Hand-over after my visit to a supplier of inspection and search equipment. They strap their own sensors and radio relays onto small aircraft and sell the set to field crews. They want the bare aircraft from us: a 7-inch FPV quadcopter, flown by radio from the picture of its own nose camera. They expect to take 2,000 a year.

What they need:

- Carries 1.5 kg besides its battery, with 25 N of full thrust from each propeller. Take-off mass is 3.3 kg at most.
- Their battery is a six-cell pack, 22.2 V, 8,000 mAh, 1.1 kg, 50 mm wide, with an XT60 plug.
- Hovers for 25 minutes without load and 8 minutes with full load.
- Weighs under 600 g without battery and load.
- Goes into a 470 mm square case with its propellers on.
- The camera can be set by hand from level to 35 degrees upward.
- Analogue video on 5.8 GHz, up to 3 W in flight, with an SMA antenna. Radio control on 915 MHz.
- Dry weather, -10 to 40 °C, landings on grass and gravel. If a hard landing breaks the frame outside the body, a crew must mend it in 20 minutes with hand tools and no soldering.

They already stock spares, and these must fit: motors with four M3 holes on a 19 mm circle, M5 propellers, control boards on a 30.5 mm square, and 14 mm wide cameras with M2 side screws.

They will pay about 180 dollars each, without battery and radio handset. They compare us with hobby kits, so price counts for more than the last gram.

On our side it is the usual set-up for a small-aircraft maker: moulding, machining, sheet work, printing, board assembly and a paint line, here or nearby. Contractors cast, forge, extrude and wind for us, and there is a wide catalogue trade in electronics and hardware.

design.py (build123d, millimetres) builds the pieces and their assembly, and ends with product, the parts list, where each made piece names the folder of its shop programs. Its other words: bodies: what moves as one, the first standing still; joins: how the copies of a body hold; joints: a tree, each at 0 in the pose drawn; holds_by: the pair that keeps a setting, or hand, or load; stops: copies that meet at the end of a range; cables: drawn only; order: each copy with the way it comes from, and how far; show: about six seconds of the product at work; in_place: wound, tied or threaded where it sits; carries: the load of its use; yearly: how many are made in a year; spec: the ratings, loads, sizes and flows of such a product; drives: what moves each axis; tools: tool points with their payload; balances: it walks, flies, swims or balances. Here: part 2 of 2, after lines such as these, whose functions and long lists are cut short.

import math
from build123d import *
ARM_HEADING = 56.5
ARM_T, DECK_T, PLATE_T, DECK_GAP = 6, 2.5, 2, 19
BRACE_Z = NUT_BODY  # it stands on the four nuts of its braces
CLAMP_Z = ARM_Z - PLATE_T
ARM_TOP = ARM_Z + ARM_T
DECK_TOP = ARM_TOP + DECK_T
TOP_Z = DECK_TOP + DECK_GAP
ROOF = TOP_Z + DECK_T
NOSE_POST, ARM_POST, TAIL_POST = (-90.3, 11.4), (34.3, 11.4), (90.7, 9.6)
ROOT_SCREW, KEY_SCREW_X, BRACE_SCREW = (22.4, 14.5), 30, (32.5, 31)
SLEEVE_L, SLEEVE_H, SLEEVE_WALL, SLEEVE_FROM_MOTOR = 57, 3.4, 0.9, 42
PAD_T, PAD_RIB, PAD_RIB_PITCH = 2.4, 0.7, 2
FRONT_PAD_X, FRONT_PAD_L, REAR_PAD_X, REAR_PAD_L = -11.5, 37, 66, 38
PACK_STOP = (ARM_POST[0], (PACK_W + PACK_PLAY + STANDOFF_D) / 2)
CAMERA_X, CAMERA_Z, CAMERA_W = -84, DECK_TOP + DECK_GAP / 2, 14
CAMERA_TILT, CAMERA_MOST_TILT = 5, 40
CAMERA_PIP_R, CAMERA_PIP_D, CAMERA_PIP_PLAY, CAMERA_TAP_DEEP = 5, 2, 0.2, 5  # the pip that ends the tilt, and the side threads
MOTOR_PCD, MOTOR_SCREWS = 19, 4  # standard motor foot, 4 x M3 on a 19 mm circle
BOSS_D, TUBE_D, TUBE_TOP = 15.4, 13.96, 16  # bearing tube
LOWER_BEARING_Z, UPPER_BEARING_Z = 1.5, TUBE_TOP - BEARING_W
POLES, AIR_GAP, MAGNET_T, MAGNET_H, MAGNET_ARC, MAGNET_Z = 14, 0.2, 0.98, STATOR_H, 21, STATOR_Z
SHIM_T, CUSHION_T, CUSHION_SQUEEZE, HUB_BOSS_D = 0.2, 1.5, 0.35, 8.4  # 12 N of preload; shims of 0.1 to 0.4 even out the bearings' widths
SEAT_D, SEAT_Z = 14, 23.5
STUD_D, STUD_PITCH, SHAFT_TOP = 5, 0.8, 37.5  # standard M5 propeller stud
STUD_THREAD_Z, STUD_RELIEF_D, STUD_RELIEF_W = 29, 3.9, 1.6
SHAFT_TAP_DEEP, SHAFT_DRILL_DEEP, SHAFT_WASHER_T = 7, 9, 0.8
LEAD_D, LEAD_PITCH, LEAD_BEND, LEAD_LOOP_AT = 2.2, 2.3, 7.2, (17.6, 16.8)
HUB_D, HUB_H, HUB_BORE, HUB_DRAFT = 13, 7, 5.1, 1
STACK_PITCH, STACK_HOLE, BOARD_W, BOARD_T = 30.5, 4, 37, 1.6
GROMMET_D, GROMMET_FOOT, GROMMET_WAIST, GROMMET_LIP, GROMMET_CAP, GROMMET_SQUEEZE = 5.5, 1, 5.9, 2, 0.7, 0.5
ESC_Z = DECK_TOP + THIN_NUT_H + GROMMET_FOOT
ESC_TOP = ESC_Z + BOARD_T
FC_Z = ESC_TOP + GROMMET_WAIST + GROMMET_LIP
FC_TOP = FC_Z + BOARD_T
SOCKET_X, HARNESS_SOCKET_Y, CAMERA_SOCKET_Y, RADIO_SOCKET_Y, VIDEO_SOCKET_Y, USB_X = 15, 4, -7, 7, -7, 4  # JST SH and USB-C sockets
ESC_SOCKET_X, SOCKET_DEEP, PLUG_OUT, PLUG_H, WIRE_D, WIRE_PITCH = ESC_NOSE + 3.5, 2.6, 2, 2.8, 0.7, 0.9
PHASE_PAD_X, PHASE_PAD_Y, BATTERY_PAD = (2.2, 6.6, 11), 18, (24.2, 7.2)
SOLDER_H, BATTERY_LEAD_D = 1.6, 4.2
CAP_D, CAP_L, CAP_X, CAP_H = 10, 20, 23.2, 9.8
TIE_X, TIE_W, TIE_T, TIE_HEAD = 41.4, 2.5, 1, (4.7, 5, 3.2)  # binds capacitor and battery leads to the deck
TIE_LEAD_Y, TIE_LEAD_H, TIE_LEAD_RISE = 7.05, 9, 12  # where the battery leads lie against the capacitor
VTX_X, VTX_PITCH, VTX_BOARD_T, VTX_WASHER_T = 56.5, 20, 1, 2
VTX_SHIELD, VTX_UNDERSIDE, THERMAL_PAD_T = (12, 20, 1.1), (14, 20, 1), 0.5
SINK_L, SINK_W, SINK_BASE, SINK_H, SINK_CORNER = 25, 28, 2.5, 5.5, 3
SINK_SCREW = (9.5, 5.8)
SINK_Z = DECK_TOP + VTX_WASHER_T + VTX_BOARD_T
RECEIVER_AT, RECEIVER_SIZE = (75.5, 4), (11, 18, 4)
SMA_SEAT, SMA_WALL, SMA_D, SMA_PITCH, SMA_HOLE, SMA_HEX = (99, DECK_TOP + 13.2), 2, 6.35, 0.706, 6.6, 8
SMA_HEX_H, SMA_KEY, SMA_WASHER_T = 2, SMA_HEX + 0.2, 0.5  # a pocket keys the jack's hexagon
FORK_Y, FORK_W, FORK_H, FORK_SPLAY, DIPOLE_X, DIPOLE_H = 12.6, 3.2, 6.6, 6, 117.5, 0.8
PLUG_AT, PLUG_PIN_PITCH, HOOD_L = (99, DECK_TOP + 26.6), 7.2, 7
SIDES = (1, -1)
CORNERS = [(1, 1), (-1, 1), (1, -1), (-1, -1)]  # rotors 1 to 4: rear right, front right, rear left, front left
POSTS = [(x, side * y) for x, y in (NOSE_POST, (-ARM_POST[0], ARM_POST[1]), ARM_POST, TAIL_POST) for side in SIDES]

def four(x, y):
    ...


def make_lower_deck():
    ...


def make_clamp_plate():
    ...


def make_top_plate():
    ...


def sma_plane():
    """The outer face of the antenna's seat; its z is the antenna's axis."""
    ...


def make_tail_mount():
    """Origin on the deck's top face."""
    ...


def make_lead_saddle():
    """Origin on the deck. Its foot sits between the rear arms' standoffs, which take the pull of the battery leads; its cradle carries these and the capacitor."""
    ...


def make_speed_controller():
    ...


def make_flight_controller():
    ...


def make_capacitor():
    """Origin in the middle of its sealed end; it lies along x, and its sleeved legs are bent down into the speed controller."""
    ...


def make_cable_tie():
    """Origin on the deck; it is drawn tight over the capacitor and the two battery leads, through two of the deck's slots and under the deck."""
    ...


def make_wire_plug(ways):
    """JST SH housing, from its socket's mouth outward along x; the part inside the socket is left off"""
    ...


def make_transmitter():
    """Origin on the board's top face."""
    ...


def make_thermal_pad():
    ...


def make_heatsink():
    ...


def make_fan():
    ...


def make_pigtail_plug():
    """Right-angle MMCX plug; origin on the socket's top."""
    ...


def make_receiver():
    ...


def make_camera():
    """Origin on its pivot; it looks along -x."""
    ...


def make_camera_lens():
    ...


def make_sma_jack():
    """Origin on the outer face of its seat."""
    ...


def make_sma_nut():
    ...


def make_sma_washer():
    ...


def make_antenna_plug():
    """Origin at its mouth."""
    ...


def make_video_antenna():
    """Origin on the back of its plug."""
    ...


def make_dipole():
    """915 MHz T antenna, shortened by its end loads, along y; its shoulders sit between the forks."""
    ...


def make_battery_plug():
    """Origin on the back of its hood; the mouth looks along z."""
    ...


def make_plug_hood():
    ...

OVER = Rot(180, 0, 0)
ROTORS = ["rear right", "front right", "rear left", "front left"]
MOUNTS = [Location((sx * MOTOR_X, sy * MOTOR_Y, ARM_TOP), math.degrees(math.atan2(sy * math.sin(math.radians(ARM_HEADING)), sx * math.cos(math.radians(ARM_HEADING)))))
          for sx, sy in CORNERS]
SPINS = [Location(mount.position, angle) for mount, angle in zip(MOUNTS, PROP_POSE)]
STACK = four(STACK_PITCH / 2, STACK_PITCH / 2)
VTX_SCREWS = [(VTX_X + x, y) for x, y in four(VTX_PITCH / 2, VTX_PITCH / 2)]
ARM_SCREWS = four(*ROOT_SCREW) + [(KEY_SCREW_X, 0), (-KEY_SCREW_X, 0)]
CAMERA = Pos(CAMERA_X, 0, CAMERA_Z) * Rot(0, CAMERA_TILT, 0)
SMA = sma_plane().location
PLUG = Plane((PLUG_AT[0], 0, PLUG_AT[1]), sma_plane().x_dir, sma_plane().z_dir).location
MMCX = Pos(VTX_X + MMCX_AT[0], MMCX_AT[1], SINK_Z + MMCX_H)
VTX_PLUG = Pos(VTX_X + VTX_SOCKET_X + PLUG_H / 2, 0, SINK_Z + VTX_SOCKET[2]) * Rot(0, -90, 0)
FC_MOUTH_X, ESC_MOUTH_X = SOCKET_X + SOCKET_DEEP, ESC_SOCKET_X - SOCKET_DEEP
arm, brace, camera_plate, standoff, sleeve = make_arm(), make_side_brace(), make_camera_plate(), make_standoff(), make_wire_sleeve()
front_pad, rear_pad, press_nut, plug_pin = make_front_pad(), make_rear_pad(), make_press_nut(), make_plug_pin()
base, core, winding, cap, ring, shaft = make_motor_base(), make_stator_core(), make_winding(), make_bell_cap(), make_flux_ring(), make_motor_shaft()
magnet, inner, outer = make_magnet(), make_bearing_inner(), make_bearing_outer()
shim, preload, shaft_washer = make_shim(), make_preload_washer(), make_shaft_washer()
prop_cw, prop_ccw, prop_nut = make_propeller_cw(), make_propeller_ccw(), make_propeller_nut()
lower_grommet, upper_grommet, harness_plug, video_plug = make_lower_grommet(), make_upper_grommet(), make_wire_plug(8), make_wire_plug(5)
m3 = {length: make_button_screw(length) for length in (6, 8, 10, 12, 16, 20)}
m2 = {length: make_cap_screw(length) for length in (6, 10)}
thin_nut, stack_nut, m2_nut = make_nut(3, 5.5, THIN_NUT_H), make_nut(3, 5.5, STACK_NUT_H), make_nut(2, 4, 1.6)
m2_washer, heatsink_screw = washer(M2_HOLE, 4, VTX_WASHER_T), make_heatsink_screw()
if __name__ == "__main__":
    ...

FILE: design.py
    assembly = Compound(children=[
        Pos(0, 0, ARM_TOP) * make_lower_deck(),  # Lower deck-1
        Pos(0, 0, CLAMP_Z) * make_clamp_plate(),  # Clamp plate-1
        Pos(0, 0, TOP_Z) * make_top_plate(),  # Top plate-1
        *[mount * (Pos(0, 0, -ARM_T) if sx == sy else OVER) * arm for mount, (sx, sy) in zip(MOUNTS, CORNERS)],  # Arm
        *[Rot(0, 0, turn) * Pos(0, BRACE_SCREW[1], BRACE_Z) * brace for turn in (0, 180)],  # Side brace
        *[Pos(x, y, DECK_TOP) * standoff for x, y in POSTS],  # Standoff
        *[Pos(x, y, ROOF) * standoff for x, y in four(*PACK_STOP)],  # Standoff
        *[Pos(x, y, DECK_TOP) * press_nut for x, y in ARM_SCREWS],  # Press nut
        *[Pos(x, y, BRACE_Z) * OVER * press_nut for x, y in four(*BRACE_SCREW)],  # Press nut
        *[Pos(x, y, CLAMP_Z) * OVER * m3[12] for x, y in ARM_SCREWS],  # Arm screw
        *[Pos(x, y, CLAMP_Z) * OVER * m3[16] for x, y in POSTS[2:6]],  # Arm post screw
        *[Pos(x, y, ARM_TOP) * m3[10] for x, y in four(*BRACE_SCREW)],  # Brace screw
        *[Pos(x, y, ARM_TOP) * OVER * m3[8] for x, y in POSTS[:2] + POSTS[6:]],  # Deck screw
        *[Pos(x, y, ROOF) * m3[8] for x, y in POSTS],  # Deck screw
        *[Pos(x, y, TOP_Z) * OVER * m3[8] for x, y in four(*PACK_STOP)],  # Deck screw
        *[mount * Pos(-SLEEVE_FROM_MOTOR - SLEEVE_L, 0, 0) * sleeve for mount in MOUNTS],  # Wire sleeve
        *[Location((FRONT_PAD_X, 0, ROOF), turn) * front_pad for turn in (0, 180)],  # Front pad
        *[Location((REAR_PAD_X, 0, ROOF), turn) * rear_pad for turn in (0, 180)],  # Rear pad
        *[mount * base for mount in MOUNTS],  # Motor base
        *[mount * core for mount in MOUNTS],  # Stator core
        *[mount * winding for mount in MOUNTS],  # Winding
        *[mount * Pos(0, 0, z) * outer for mount in MOUNTS for z in (LOWER_BEARING_Z, UPPER_BEARING_Z)],  # Bearing outer ring
        *[spin * Pos(0, 0, z) * inner for spin in SPINS for z in (LOWER_BEARING_Z, UPPER_BEARING_Z)],  # Bearing inner ring
        *[mount * Rot(0, 0, 45 + 90 * k) * Pos(MOTOR_PCD / 2, 0, -ARM_T) * OVER * m3[10] for mount in MOUNTS for k in range(MOTOR_SCREWS)],  # Motor screw
        *[spin * cap for spin in SPINS],  # Bell cap
        *[spin * ring for spin in SPINS],  # Flux ring
        *[spin * Location((0, 0, MAGNET_Z), k * 360 / POLES) * magnet for spin in SPINS for k in range(POLES)],  # Magnet
        *[spin * shaft for spin in SPINS],  # Motor shaft
        *[spin * Pos(0, 0, TUBE_TOP) * shim for spin in SPINS],  # Shim
        *[spin * Pos(0, 0, TUBE_TOP + SHIM_T) * preload for spin in SPINS],  # Preload washer
        *[spin * Pos(0, 0, LOWER_BEARING_Z - SHAFT_WASHER_T) * shaft_washer for spin in SPINS],  # Shaft washer
        *[spin * Pos(0, 0, LOWER_BEARING_Z - SHAFT_WASHER_T) * OVER * m3[6] for spin in SPINS],  # Shaft screw
        *[spin * Pos(0, 0, SEAT_Z) * prop_cw for spin in (SPINS[0], SPINS[3])],  # Propeller CW
        *[spin * Pos(0, 0, SEAT_Z) * prop_ccw for spin in (SPINS[1], SPINS[2])],  # Propeller CCW
        *[spin * Pos(0, 0, SEAT_Z + HUB_H) * prop_nut for spin in SPINS],  # Propeller nut
        *[Pos(x, y, ARM_TOP) * OVER * m3[20] for x, y in STACK],  # Stack screw
        *[Pos(x, y, DECK_TOP) * thin_nut for x, y in STACK],  # Stack foot nut
        Pos(0, 0, DECK_TOP) * make_lead_saddle(),  # Lead saddle-1
        Pos(0, 0, ESC_Z) * make_speed_controller(),  # Speed controller-1
        *[Pos(x, y, ESC_Z) * lower_grommet for x, y in STACK],  # Lower grommet
        Pos(CAP_X, 0, DECK_TOP + CAP_H) * make_capacitor(),  # Capacitor-1
        Pos(TIE_X, 0, DECK_TOP) * make_cable_tie(),  # Cable tie-1
        Pos(0, 0, FC_Z) * make_flight_controller(),  # Flight controller-1
        *[Location(mouth, 180) * harness_plug for mouth in ((ESC_MOUTH_X, 0, ESC_TOP), (-FC_MOUTH_X, HARNESS_SOCKET_Y, FC_TOP))],  # Harness plug
        Location((-FC_MOUTH_X, CAMERA_SOCKET_Y, FC_TOP), 180) * make_wire_plug(3),  # Camera plug-1
        Pos(FC_MOUTH_X, RADIO_SOCKET_Y, FC_TOP) * make_wire_plug(4),  # Radio plug-1
        *[place * video_plug for place in (Pos(FC_MOUTH_X, VIDEO_SOCKET_Y, FC_TOP), VTX_PLUG)],  # Transmitter plug
        *[Pos(x, y, FC_Z) * upper_grommet for x, y in STACK],  # Upper grommet
        *[Pos(x, y, FC_TOP + GROMMET_CAP) * stack_nut for x, y in STACK],  # Stack nut
        *[Pos(x, y, DECK_TOP) * m2_washer for x, y in VTX_SCREWS],  # Transmitter washer
        Pos(VTX_X, 0, SINK_Z) * make_transmitter(),  # Video transmitter-1
        Pos(VTX_X, 0, SINK_Z + VTX_SHIELD[2]) * make_thermal_pad(),  # Thermal pad-1
        Pos(VTX_X, 0, SINK_Z) * make_heatsink(),  # Heatsink-1
        *[Pos(VTX_X + x, y, SINK_Z + SINK_BASE) * heatsink_screw for x, y in four(*SINK_SCREW)],  # Heatsink screw
        Pos(VTX_X, 0, SINK_Z + SINK_H) * make_fan(),  # Fan-1
        *[Pos(x, y, SINK_Z + SINK_BASE) * m2[10] for x, y in VTX_SCREWS],  # Transmitter screw
        *[Pos(x, y, ARM_TOP) * OVER * m2_nut for x, y in VTX_SCREWS],  # Transmitter nut
        MMCX * make_pigtail_plug(),  # Pigtail plug-1
        Pos(*RECEIVER_AT, DECK_TOP) * make_receiver(),  # Receiver-1
        *[Pos(CAMERA_X, y, CAMERA_Z) * Rot(90, 0, 0) * camera_plate for y in (CAMERA_W / 2 + PLATE_T, -CAMERA_W / 2)],  # Camera plate
        CAMERA * make_camera(),  # Camera-1
        CAMERA * make_camera_lens(),  # Camera lens-1
        *[CAMERA * Rot(-90 * side, 0, 0) * Pos(0, 0, CAMERA_W / 2 + PLATE_T) * m2[6] for side in SIDES],  # Camera screw
        Pos(0, 0, DECK_TOP) * make_tail_mount(),  # Tail mount-1
        SMA * make_sma_jack(),  # SMA jack-1
        SMA * make_sma_washer(),  # SMA washer-1
        SMA * Pos(0, 0, SMA_WASHER_T) * make_sma_nut(),  # SMA nut-1
        SMA * Pos(0, 0, 3.2) * make_antenna_plug(),  # Antenna plug-1
        SMA * Pos(0, 0, 10.2) * make_video_antenna(),  # Video antenna-1
        Pos(DIPOLE_X, 0, DECK_TOP + DIPOLE_H) * make_dipole(),  # Dipole-1
        PLUG * make_battery_plug(),  # Battery plug-1
        PLUG * make_plug_hood(),  # Plug hood-1
        *[PLUG * Pos(side * PLUG_PIN_PITCH / 2, 0, 0) * plug_pin for side in SIDES],  # Plug pin
    ])


# ======== Cables ========

def cable(d, finish, points, last_body="frame"):
    """A cable through points, heading at each from the one before to the one after."""
    points = [Vector(p) for p in points]
    ways = [((points[k] - points[max(k - 1, 0)]) / max((points[k] - points[max(k - 1, 0)]).length, 1e-9)
             + (points[min(k + 1, len(points) - 1)] - points[k]) / max((points[min(k + 1, len(points) - 1)] - points[k]).length, 1e-9)).normalized()
            for k in range(len(points))]
    bodies = ["frame"] * (len(points) - 1) + [last_body]
    return {"d": d, "finish": finish, "through": [[b, list(p), list(w)] for b, p, w in zip(bodies, points, ways)]}


def ribbon(colours, points, last_body="frame"):
    """30 AWG wires side by side."""
    offsets = [(k - (len(colours) - 1) / 2) * WIRE_PITCH for k in range(len(colours))]
    return [cable(WIRE_D, f"{colour} plastic", [Vector(p) + (0, offset, 0) for p in points], last_body) for colour, offset in zip(colours, offsets)]


def at(place, x, y, z):
    return (place * Pos(x, y, z)).position


def over_deck(points):
    return [(x, y, DECK_TOP + z) for x, y, z in points]


def motor_lead(corner, phase):
    """18 AWG, from the winding through the sleeve, then in round the stack's grommet, low over the speed controller and out to its pad."""
    (sx, sy), across, radius = corner, (phase - 1) * LEAD_PITCH, LEAD_BEND + (2 - phase) * LEAD_PITCH
    sleeve_end, low = -SLEEVE_FROM_MOTOR - SLEEVE_L, LEAD_D / 2 + 0.15
    along_arm = [at(MOUNTS[0], x, across + aside, z) for x, aside, z in
                 [(-10.5, 0, 5.4), (-16, 0, 3.2), (-25, 0, 1.4), (-32, 0, low), (-SLEEVE_FROM_MOTOR, 0, low), (sleeve_end + 2, 0, low),
                  (sleeve_end - 1, 0, low), (sleeve_end - 7, 0.2, 2.4), (sleeve_end - 18, 0.6, 6.6)]]
    heights = [(9.3, 9.9, 8.6, 7.1, 6.3, 6.2), (8.7, 9.3, 8.3, 7.1, 6.4, 6.2), (8, 8.3, 7.8, 7.1, 6.5, 6.2)][phase]
    centres = 3 * [LEAD_LOOP_AT[0]] + 3 * [min(LEAD_LOOP_AT[0], PHASE_PAD_X[phase] + radius)]
    bend = [Vector(x, LEAD_LOOP_AT[1], DECK_TOP + z) + Vector(radius, 0).rotate(Axis.Z, angle)
            for x, z, angle in zip(centres, heights, (ARM_HEADING - 90, -60, -90, -120, -145, -168))]
    way = along_arm + bend + [Vector(centres[-1] - radius, PHASE_PAD_Y, ESC_TOP + SOLDER_H)]
    return cable(LEAD_D, "black rubber", [(sx * p.X, sy * p.Y, p.Z) for p in way])


def battery_lead(side, finish):
    """12 AWG, from its pad along the capacitor and under the tie, past the transmitter's fan and out through the top plate's notch."""
    way = over_deck([(23, 6.9, 6.4), (29, 6.7, 6.6), (ARM_POST[0], 6.75, 7.5), (TIE_X, TIE_LEAD_Y, TIE_LEAD_H), (44.5, 7.9, 9.8), (50, 9.5, 12.9),
                     (57, 8.4, 15.2), (67, 5.2, 15.1), (78, 2.6, 14.2), (87.5, 2.2, 16.3), (93.3, 2.9, 21.9)])
    ends = [at(PLUG, side * PLUG_PIN_PITCH / 2, 0, z) for z in (0, 3)]
    return cable(BATTERY_LEAD_D, finish, [(x, side * y, z) for x, y, z in way] + ends)


def transmitter_feed(side, finish):
    """28 AWG, from a battery pad, between the capacitor and the battery lead, to an outer way of the transmitter's plug."""
    way = over_deck([(22.4, 4.4, 4.4), (23.2, 4.3, 6), (26, 4.95, 8.2), (29, 5.4, 9.3), (34, 5.5, 10.3), (TIE_X, 5.3, 11.3), (44.6, 4, 12), (46.1, 2.3, 10.8)])
    return cable(WIRE_D, finish, [(x, side * y, z) for x, y, z in way] + [at(VTX_PLUG, PLUG_OUT, side * 2 * WIRE_PITCH, PLUG_H / 2)])


def from_plug(mouth_x, y, board_top):
    return mouth_x + math.copysign(PLUG_OUT, mouth_x), y, board_top + PLUG_H / 2


# Rails: battery 22.2 V (25.2 full), 6S on the XT60; 13 A hovering empty, 37 A at 3.3 kg, 190 A in a burst. No fuse: the plug isolates,
# and the flight controller writes the pack's voltage and cuts the throttle back to 60 A when a burst has lasted its set time.
# The pack and its two straps are the pilot's.
#   Speed controller: four 60 A bridges of 40 V, 0.85 mOhm transistors on the battery rail, which a 26 V suppressor clamps; one bridge for each motor
#   (48 A peak), three 18 AWG leads each; back EMF stands for encoders.
# Video transmitter: 0.6 A (0.75 on a flat pack) by its own pair from the battery pads; it feeds its own fan
#   from the flight controller, which holds it at 25 mW until the craft is armed: the full 3 W need the air of flight.
#   Flight controller: battery rail, 0.46 A (0.57 on a flat pack), by the eight-wire harness, which also takes four motor signals and the current sense.
#   From it: 10 V 0.3 A to the camera (three wires); 5 V 1 A to the receiver (four wires) and the pads for buzzer and satellite receiver;
#   3.3 V 0.2 A to processor, display chip, inertial sensor, barometer and log memory. Its four sockets have 8, 5, 4 and 3 ways, so no plug fits another's.
#   The radio's disarm switch and the failsafe stop the drives.
CABLES = [
    *[motor_lead(corner, phase) for corner in CORNERS for phase in range(3)],
    battery_lead(-1, "#c0281e plastic"), battery_lead(1, "black rubber"),
    transmitter_feed(-1, "red plastic"), transmitter_feed(1, "black plastic"),
    *ribbon(["black", *5 * ["white"], "red", "black"], [from_plug(ESC_MOUTH_X, 0, ESC_TOP), *over_deck([(-28.2, 0, 6.4), (-30, 0.8, 10), (-28, 2.4, 13.8), (-23.5, 3.8, 15)]),
                                               from_plug(-FC_MOUTH_X, HARNESS_SOCKET_Y, FC_TOP)]),  # harness between the boards
    *ribbon(["yellow", "black", "red"], [from_plug(-FC_MOUTH_X, CAMERA_SOCKET_Y, FC_TOP), *over_deck(  # red on pin 1; a bow under the top plate is the tilt's slack
        [(-26, -6.5, 14.8), (-34, -3.5, 15.5), (-45, 4.5, 15.5), (-55, 9, 15.5), (-63, 6.5, 12.5), (-70, 1.5, 8.4)]), at(CAMERA, 7, 0, 0)], "camera"),
    *ribbon(["yellow", "black", "white"], [from_plug(FC_MOUTH_X, VIDEO_SOCKET_Y, FC_TOP), *over_deck(
        [(25, -6.6, 15.2), (33, -3.4, 16.2), (TIE_X, -0.5, 16.7), (45, 0, 15.2), (46.3, 0, 12)]), at(VTX_PLUG, PLUG_OUT, 0, PLUG_H / 2)]),  # transmitter
    *ribbon(["red", "black", "black", "black"], [from_plug(FC_MOUTH_X, RADIO_SOCKET_Y, FC_TOP), *over_deck(
        [(25, 6.9, 15.1), (ARM_POST[0], 6.6, 15.8), (TIE_X, 9, 16), (50, 13.1, 14.9), (61, 12.4, 11), (69, 9.4, 9), (73.5, 7, RECEIVER_SIZE[2])])]),  # receiver
    *[cable(WIRE_D, f"{colour} plastic", over_deck([(VTX_X + x, y, z) for y, z in [(7.5, 9.8), (12.5, 9.4), (15.6, 6.6), (16.2, 3.6), (14.4, 1.4), (VTX_UNDERSIDE[1] / 2, 1.6)]]))
      for colour, x in (("red", -WIRE_PITCH / 2), ("black", WIRE_PITCH / 2))],  # fan, through the heatsink's slot
    cable(1.8, "black plastic", [at(MMCX, 6, 0, 2), *over_deck([(75.5, 0, 9.8), (81.5, 0, 6.1), (86.6, 0, 4.8)]),
                                 at(SMA, 0, 0, -11), at(SMA, 0, 0, -9)]),  # video pigtail
    cable(1.2, "black plastic", over_deck([(81, 4, 2), (87, 2.2, 1.3), (93, 0.2, DIPOLE_H), (100, 0, DIPOLE_H), (DIPOLE_X - 9, 0, DIPOLE_H)])),  # dipole
]


# ======== The product ========

def copies(name, first, last=None):
    return [f"{name}-{k}" for k in range(first, (last or first) + 1)]


def of_motor(name, n, each=1):
    return copies(name, (n - 1) * each + 1, n * each)


def put(names, way, travel):
    return {"put": names, "from": list(way), "travel": travel}


def made(folder, material, finish, **more):
    return {"folder": folder, "material": material, "finish": finish, **more}


def unit(name, material, finish, grams, **more):
    return {"bought": name, "material": material, "finish": finish, "grams": grams, **more}


def thread(male, d, pitch, start, end):
    return {"male": male, "d": d, "pitch": pitch, "from": list(start), "to": list(end)}


UP, DOWN = (0, 0, 1), (0, 0, -1)
MOTORS = (1, 2, 3, 4)
PROPELLERS = ["Propeller CW-1", "Propeller CCW-1", "Propeller CCW-2", "Propeller CW-2"]
ANTENNA_WAY = sma_plane().z_dir
CARBON = ("phenolic laminate", "#26262a plastic")
BLACK_ALLOY = ("aluminium 7075-T6", "black anodised")
BEARING = "ball bearing MR126ZZ 6 x 12 x 4"
STATOR = "wound brushless motor stator 2808, 12 slots, 1350 KV, 25 V 50 A"
NANO_CAMERA = "FPV nano camera 14 mm, 1800 TVL, 5 to 24 V"
XT60 = "XT60H battery plug 60 A"
ANTENNA = "5.8 GHz video antenna with SMA plug"
THREAD_LOCKED = [
    *zip(copies("Shaft screw", 1, 4), copies("Motor shaft", 1, 4)),
    *[(screw, f"Motor base-{n}") for n in MOTORS for screw in of_motor("Motor screw", n, MOTOR_SCREWS)],
    *zip(copies("Arm screw", 1, 6) + copies("Brace screw", 1, 4), copies("Press nut", 1, 10)),
    *zip(copies("Deck screw", 1, 2) + copies("Arm post screw", 1, 4) + copies("Deck screw", 3, 12), 2 * copies("Standoff", 1, 8)),
    *zip(copies("Deck screw", 13, 16), copies("Standoff", 9, 12)),
    *zip(2 * copies("Stack screw", 1, 4), copies("Stack foot nut", 1, 4) + copies("Stack nut", 1, 4)),
    *zip(copies("Transmitter screw", 1, 4), copies("Transmitter nut", 1, 4)),
    *zip(copies("Camera screw", 1, 2), 2 * ["Camera-1"])]


def motor_steps(n):
    one = lambda name: of_motor(name, n)
    outer, inner = of_motor("Bearing outer ring", n, 2), of_motor("Bearing inner ring", n, 2)
    magnets = of_motor("Magnet", n, POLES)
    return [
        {"group": f"rotor {n}", "steps": [  # once the glue has cured it is balanced in two planes, to 3 mg, with putty in the cap
            {"put": one("Bell cap")}, put(one("Motor shaft"), UP, 25), put(one("Flux ring"), DOWN, 20), put(magnets, DOWN, 20),
            put(one("Preload washer"), DOWN, 20), put(one("Shim"), DOWN, 20)]},
        {"group": f"motor {n}", "steps": [
            {"put": one("Motor base")}, put([outer[0], inner[0]], DOWN, 10), put([outer[1], inner[1]], UP, 10),
            put(one("Stator core") + one("Winding"), UP, 15), put([f"@rotor {n}"], UP, 20),
            put(one("Shaft washer"), DOWN, 5), put(one("Shaft screw"), DOWN, 10)]},
        put([f"@motor {n}"], UP, 10), put(of_motor("Motor screw", n, MOTOR_SCREWS), DOWN, 15)]


product = {
    "name": "7-inch FPV quadcopter",
    "yearly": 2000,
    "pieces": {
        "Lower deck": made("lower_deck", *CARBON),
        "Clamp plate": made("clamp_plate", *CARBON),
        "Top plate": made("top_plate", *CARBON),
        "Arm": made("arm", *CARBON),
        "Side brace": made("side_brace", *CARBON),
        "Camera plate": made("camera_plate", *CARBON),

        "Standoff": made("standoff", *BLACK_ALLOY),
        "Wire sleeve": made("wire_sleeve", "PVC", "#1c1c1e plastic"),
        "Front pad": made("front_pad", "rubber EPDM", "#2c2c31 plastic"),
        "Rear pad": made("rear_pad", "rubber EPDM", "#2c2c31 plastic"),
        "Tail mount": made("tail_mount", "PA12", "#1c1c1e plastic"),
        "Lead saddle": made("lead_saddle", "PA12", "#1c1c1e plastic"),
        "Motor base": made("motor_base", *BLACK_ALLOY),
        "Bell cap": made("bell_cap", *BLACK_ALLOY),
        "Flux ring": made("flux_ring", "structural steel S355", "#202023 paint"),
        "Motor shaft": made("motor_shaft", "stainless steel 420", "stainless steel",
                            threads=[thread(True, STUD_D, STUD_PITCH, (0, 0, SHAFT_TOP), (0, 0, STUD_THREAD_Z))]),
        "Propeller CW": made("propeller_cw", "PC", "#303036 plastic"),
        "Propeller CCW": made("propeller_ccw", "PC", "#303036 plastic"),
        "Heatsink": made("heatsink", "aluminium 6063-T6", "gold anodised"),
        "Speed controller": made("speed_controller", "FR4", "black plastic"),
        "Flight controller": made("flight_controller", "FR4", "black plastic"),
        "Stator core": unit(STATOR, "silicon steel", "dark green paint", 15.3),
        "Winding": unit(STATOR, "copper", "copper", 10.3),
        "Magnet": unit("arc magnet N52H 8 x 5.4 x 1", "neodymium", "nickel", 0.32),
        "Bearing outer ring": unit(BEARING, "bearing steel", "steel", 1.1),
        "Bearing inner ring": unit(BEARING, "bearing steel", "steel", 0.6),
        "Shim": unit("shim ring 6 x 8 x 0.2", "steel", "steel", 0.03),
        "Preload washer": unit("silicone washer 6 x 8.4 x 1.5, 40 Shore A", "silicone", "black rubber", 0.05),
        "Shaft washer": unit("bronze washer 3.2 x 7.6 x 0.8", "bronze", "bronze", 0.26),
        "Propeller nut": unit("flanged nylon-insert lock nut M5", "steel", "blackened steel", 1.9,
                              threads=[thread(False, STUD_D, STUD_PITCH, (0, 0, 0), (0, 0, 6.5))]),
        "Lower grommet": unit("stack damping grommet M3 x 9", "silicone", "black rubber", 0.17),
        "Upper grommet": unit("stack damping grommet M3 x 4.5", "silicone", "black rubber", 0.07),
        "Capacitor": unit("electrolytic capacitor 1000 uF 35 V low ESR, 10 x 20, sleeved legs", "aluminium", "aluminium", 2.8),
        "Cable tie": unit("nylon ratchet tie 2.5 wide, 80 N, closed round a plate and a bundle", "PA6", "black plastic", 0.3),
        **{name: unit(f"JST SH plug, {ways} ways, 1 A", "PBT", "white plastic", ways / 50) for name, ways in
           [("Harness plug", 8), ("Camera plug", 3), ("Radio plug", 4), ("Transmitter plug", 5)]},
        "Video transmitter": unit("video transmitter module 5.8 GHz, 25 mW to 3 W, 7 to 36 V, with input filter and thermal cut-back", "FR4", "black plastic", 8,
                                  threads=[thread(False, 1.6, 0.35, (x, y, 0), (x, y, -VTX_BOARD_T - VTX_UNDERSIDE[2])) for x, y in four(*SINK_SCREW)]),
        "Thermal pad": unit("self-adhesive thermal pad 12 x 20 x 0.5, 6 W/m K", "silicone", "grey rubber", 0.35),
        "Transmitter washer": unit("round spacer M2 x 2, bore 2.2, outside 4, nylon", "PA6", "black plastic", 0.02),
        "Fan": unit("fan 15 x 15 x 4, 5 V 0.2 W", "PBT", "black plastic", 1.5),
        "Receiver": unit("radio receiver 915 MHz 5 V in shrink sleeve", "FR4", "black plastic", 2),
        "Dipole": unit("915 MHz end-loaded T dipole antenna", "PVC", "black plastic", 3.5),
        "Camera": unit(NANO_CAMERA, "ABS", "black plastic", 4.5,
                       threads=[thread(False, 2, 0.4, (0, side * CAMERA_W / 2, 0), (0, side * (CAMERA_W / 2 - CAMERA_TAP_DEEP), 0)) for side in SIDES]),
        "Camera lens": unit(NANO_CAMERA, "glass", "clear", 0.05),
        "Pigtail plug": unit("right-angle MMCX plug", "brass", "gold", 0.8),
        "SMA jack": unit("SMA bulkhead jack", "brass", "gold", 3, threads=[thread(True, SMA_D, SMA_PITCH, (0, 0, 7.5), (0, 0, -SMA_WALL))]),
        "SMA washer": unit("toothed lock washer 1/4 inch", "phosphor bronze", "gold", 0.15),
        "SMA nut": unit("SMA panel nut 1/4-36", "brass", "gold", 0.4, threads=[thread(False, SMA_D, SMA_PITCH, (0, 0, 0), (0, 0, 2))]),
        "Antenna plug": unit(ANTENNA, "brass", "nickel", 2.5, threads=[thread(False, SMA_D, SMA_PITCH, (0, 0, 0), (0, 0, 4.3))]),
        "Video antenna": unit(ANTENNA, "PC-ABS", "black plastic", 8),
        "Battery plug": unit(XT60, "PA6", "#f0c419 plastic", 1.4),
        "Plug hood": unit(XT60, "PA6", "#55565c plastic", 0.7),
        "Plug pin": unit(XT60, "brass", "gold", 1.2),
        "Press nut": {"bought": "CLINCH M3", "finish": "nickel"},  # in laminate the knurled kind, which its screw draws in
        **{name: {"bought": f"ISO7380 M3x{length}", "finish": "blackened steel"} for name, length in
           [("Shaft screw", 6), ("Deck screw", 8), ("Brace screw", 10), ("Motor screw", 10), ("Arm screw", 12), ("Arm post screw", 16), ("Stack screw", 20)]},
        "Stack foot nut": {"bought": "ISO4035 M3", "finish": "blackened steel"},
        "Stack nut": {"bought": "ISO4032 M3", "finish": "blackened steel"},
        "Camera screw": {"bought": "ISO4762 M2x6", "finish": "nickel"},
        "Heatsink screw": {"bought": "ISO4762 M1.6x4", "finish": "nickel"},
        "Transmitter screw": {"bought": "ISO4762 M2x10", "finish": "blackened steel"},
        "Transmitter nut": {"bought": "ISO4032 M2"},
    },
    "bodies": {
        "frame": ["Lower deck-1"],
        **{f"{ROTORS[n - 1]} rotor": [PROPELLERS[n - 1], *of_motor("Magnet", n, POLES), *of_motor("Bearing inner ring", n, 2), *[
            f"{name}-{n}" for name in ("Bell cap", "Flux ring", "Motor shaft", "Shim", "Preload washer", "Shaft washer", "Shaft screw", "Propeller nut")]]
           for n in MOTORS},
        "camera": ["Camera-1", "Camera lens-1", *copies("Camera screw", 1, 2)],
    },
    "joins": [
        *[[nut, "Lower deck-1", "press"] for nut in copies("Press nut", 1, 6)],
        *[[nut, f"Side brace-{1 + k // 2}", "press"] for k, nut in enumerate(copies("Press nut", 7, 10))],
        *[join for n in MOTORS for join in [
            [f"Wire sleeve-{n}", f"Arm-{n}", "glue"], [f"Stator core-{n}", f"Motor base-{n}", "glue"],
            [f"Motor shaft-{n}", f"Bell cap-{n}", "press"], [f"Flux ring-{n}", f"Bell cap-{n}", "press"],
            *[[ring, f"Motor base-{n}", "press"] for ring in of_motor("Bearing outer ring", n, 2)],
            *[[magnet, f"Flux ring-{n}", "glue"] for magnet in of_motor("Magnet", n, POLES)]]],
        *[[pad, "Top plate-1", "glue"] for pad in copies("Front pad", 1, 2) + copies("Rear pad", 1, 2)],
        *[[*pair, "glue"] for pair in THREAD_LOCKED],  # medium thread locker, which a key undoes
        ["Capacitor-1", "Speed controller-1", "solder"], ["Cable tie-1", "Capacitor-1", "tie"], ["Cable tie-1", "Lower deck-1", "tie"],
        ["Fan-1", "Heatsink-1", "glue"], ["Thermal pad-1", "Video transmitter-1", "glue"],
        ["Receiver-1", "Lower deck-1", "glue"],  # foam tape
        ["Pigtail plug-1", "Video transmitter-1", "snap"], ["Dipole-1", "Tail mount-1", "snap"],
    ],
    "joints": [
        *[{"name": name, "type": "hinge", "on": "frame", "moves": f"{name} rotor", "at": list(mount.position), "axis": [0, 0, -sx * sy]}
          for name, mount, (sx, sy) in zip(ROTORS, MOUNTS, CORNERS)],
        {"name": "camera tilt", "type": "hinge", "on": "frame", "moves": "camera", "at": [CAMERA_X, 0, CAMERA_Z], "axis": [0, 1, 0],
         "range": [-CAMERA_TILT, CAMERA_MOST_TILT - CAMERA_TILT], "holds_by": ["Camera screw-1", "Camera plate-1"]},  # slacken, aim, tighten
    ],
    "stops": [{"joint": "camera tilt", "at": tilt - CAMERA_TILT, "between": ["Camera-1", "Camera plate-1"]} for tilt in (0, CAMERA_MOST_TILT)],
    # 7.1 mN m/A: 20 A lasting, 48 A peak; 21,500 rpm under load
    "drives": [{"joint": ROTORS[n - 1], "by": [f"Stator core-{n}", f"Flux ring-{n}"], "rated": 0.14, "peak": 0.34, "speed": 21500 * 6} for n in MOTORS],
    "tools": [{"on": "Top plate-1", "at": [0, 0, ROOF + PAD_T], "payload_kg": 1.5}],
    "balances": True,
    "cables": CABLES,
    "order": [
        {"put": ["Lower deck-1"]}, put(copies("Press nut", 1, 6), UP, 5),
        *[put([arm], DOWN, 10) for arm in copies("Arm", 1, 4)], put(["Clamp plate-1"], DOWN, 10), put(copies("Arm screw", 1, 6), DOWN, 15),
        put(copies("Standoff", 1, 8), UP, 5), put(copies("Arm post screw", 1, 4) + copies("Deck screw", 1, 4), DOWN, 20),
        *[step for k in (1, 2) for step in [
            {"group": f"brace {k}", "steps": [{"put": [f"Side brace-{k}"]}, put(copies("Press nut", 5 + 2 * k, 6 + 2 * k), DOWN, 5)]},
            put([f"@brace {k}"], DOWN, 5)]],
        put(copies("Brace screw", 1, 4), UP, 15),
        *[step for n in MOTORS for step in motor_steps(n)],
        put(copies("Wire sleeve", 1, 4), UP, 5),
        put(copies("Stack screw", 1, 4), DOWN, 25), put(copies("Stack foot nut", 1, 4), UP, 20), put(["Lead saddle-1"], UP, 25),
        {"group": "speed controller", "steps": [{"put": ["Speed controller-1"]}, put(copies("Lower grommet", 1, 4), UP, 10), put(["Capacitor-1"], UP, 5)]},
        put(["@speed controller"], UP, 25), {"put": ["Cable tie-1"], "in_place": "tied"},
        {"group": "flight controller", "steps": [{"put": ["Flight controller-1"]}, put(copies("Upper grommet", 1, 4), UP, 10)]},
        put(["@flight controller"], UP, 15), put(copies("Stack nut", 1, 4), UP, 5),
        put(copies("Harness plug", 1, 2) + ["Camera plug-1"], (-1, 0, 0), 3), put(["Radio plug-1", "Transmitter plug-1"], (1, 0, 0), 3),
        {"group": "transmitter", "steps": [
            {"put": ["Video transmitter-1"]}, put(["Thermal pad-1"], UP, 10), put(["Heatsink-1"], UP, 10), put(copies("Heatsink screw", 1, 4), UP, 10)]},
        put(copies("Transmitter washer", 1, 4), UP, 20), put(["@transmitter"], UP, 20),
        put(copies("Transmitter screw", 1, 4), UP, 20), put(copies("Transmitter nut", 1, 4), DOWN, 5),
        put(["Fan-1", "Transmitter plug-2"], UP, 20),
        {"group": "camera", "steps": [
            {"put": ["Camera-1", "Camera lens-1"]}, put(["Camera plate-1"], (0, 1, 0), 5), put(["Camera plate-2"], (0, -1, 0), 5),
            put(["Camera screw-1"], (0, 1, 0), 8), put(["Camera screw-2"], (0, -1, 0), 8)]},
        put(["@camera"], UP, 25),
        {"group": "tail", "steps": [{"put": ["Tail mount-1"]}, put(["SMA jack-1"], -ANTENNA_WAY, 25), put(["SMA washer-1"], ANTENNA_WAY, 10),
                                    put(["SMA nut-1"], ANTENNA_WAY, 10), put(["Dipole-1"], UP, 8)]},
        put(["@tail"], UP, 25), put(["Pigtail plug-1", "Receiver-1"], UP, 3),  # both come with the tail, on their short leads
        put(["Antenna plug-1", "Video antenna-1"], ANTENNA_WAY, 10),
        put(["Battery plug-1", "Plug hood-1", *copies("Plug pin", 1, 2)], UP, 20),
        {"group": "top plate", "steps": [
            {"put": ["Top plate-1"]}, put(copies("Standoff", 9, 12), UP, 5), put(copies("Deck screw", 13, 16), DOWN, 12)]},
        put(["@top plate"], UP, 40), put(copies("Deck screw", 5, 12), UP, 12), put(copies("Front pad", 1, 2) + copies("Rear pad", 1, 2), UP, 5),
        put(PROPELLERS, UP, 20), put(copies("Propeller nut", 1, 4), UP, 10),
    ],
    "show": [
        {"move": {"camera tilt": 25}, "seconds": 1},
        {"move": {name: 360 for name in ROTORS}, "seconds": 1.5},
        {"move": {name: 3240 for name in ROTORS}, "seconds": 3.5, "steady": True},
    ],
    "carries": [{"on": copies("Front pad", 1, 2) + copies("Rear pad", 1, 2), "newtons": 80}],  # battery and rated load, 2.64 kg, at full thrust
    "spec": {"grams": 567, "volts": 22.2, "mates": [["Motor base-1", f"PCD {MOTOR_PCD}"], ["Speed controller-1", f"holes {STACK_PITCH}"]],
             "loads": [{"on": f"Motor shaft-{n}", "newtons": 25, "way": list(UP), "at": list(at(MOUNTS[n - 1], 0, 0, SEAT_Z))} for n in (1, 2)]},  # full thrust, rear and front
}
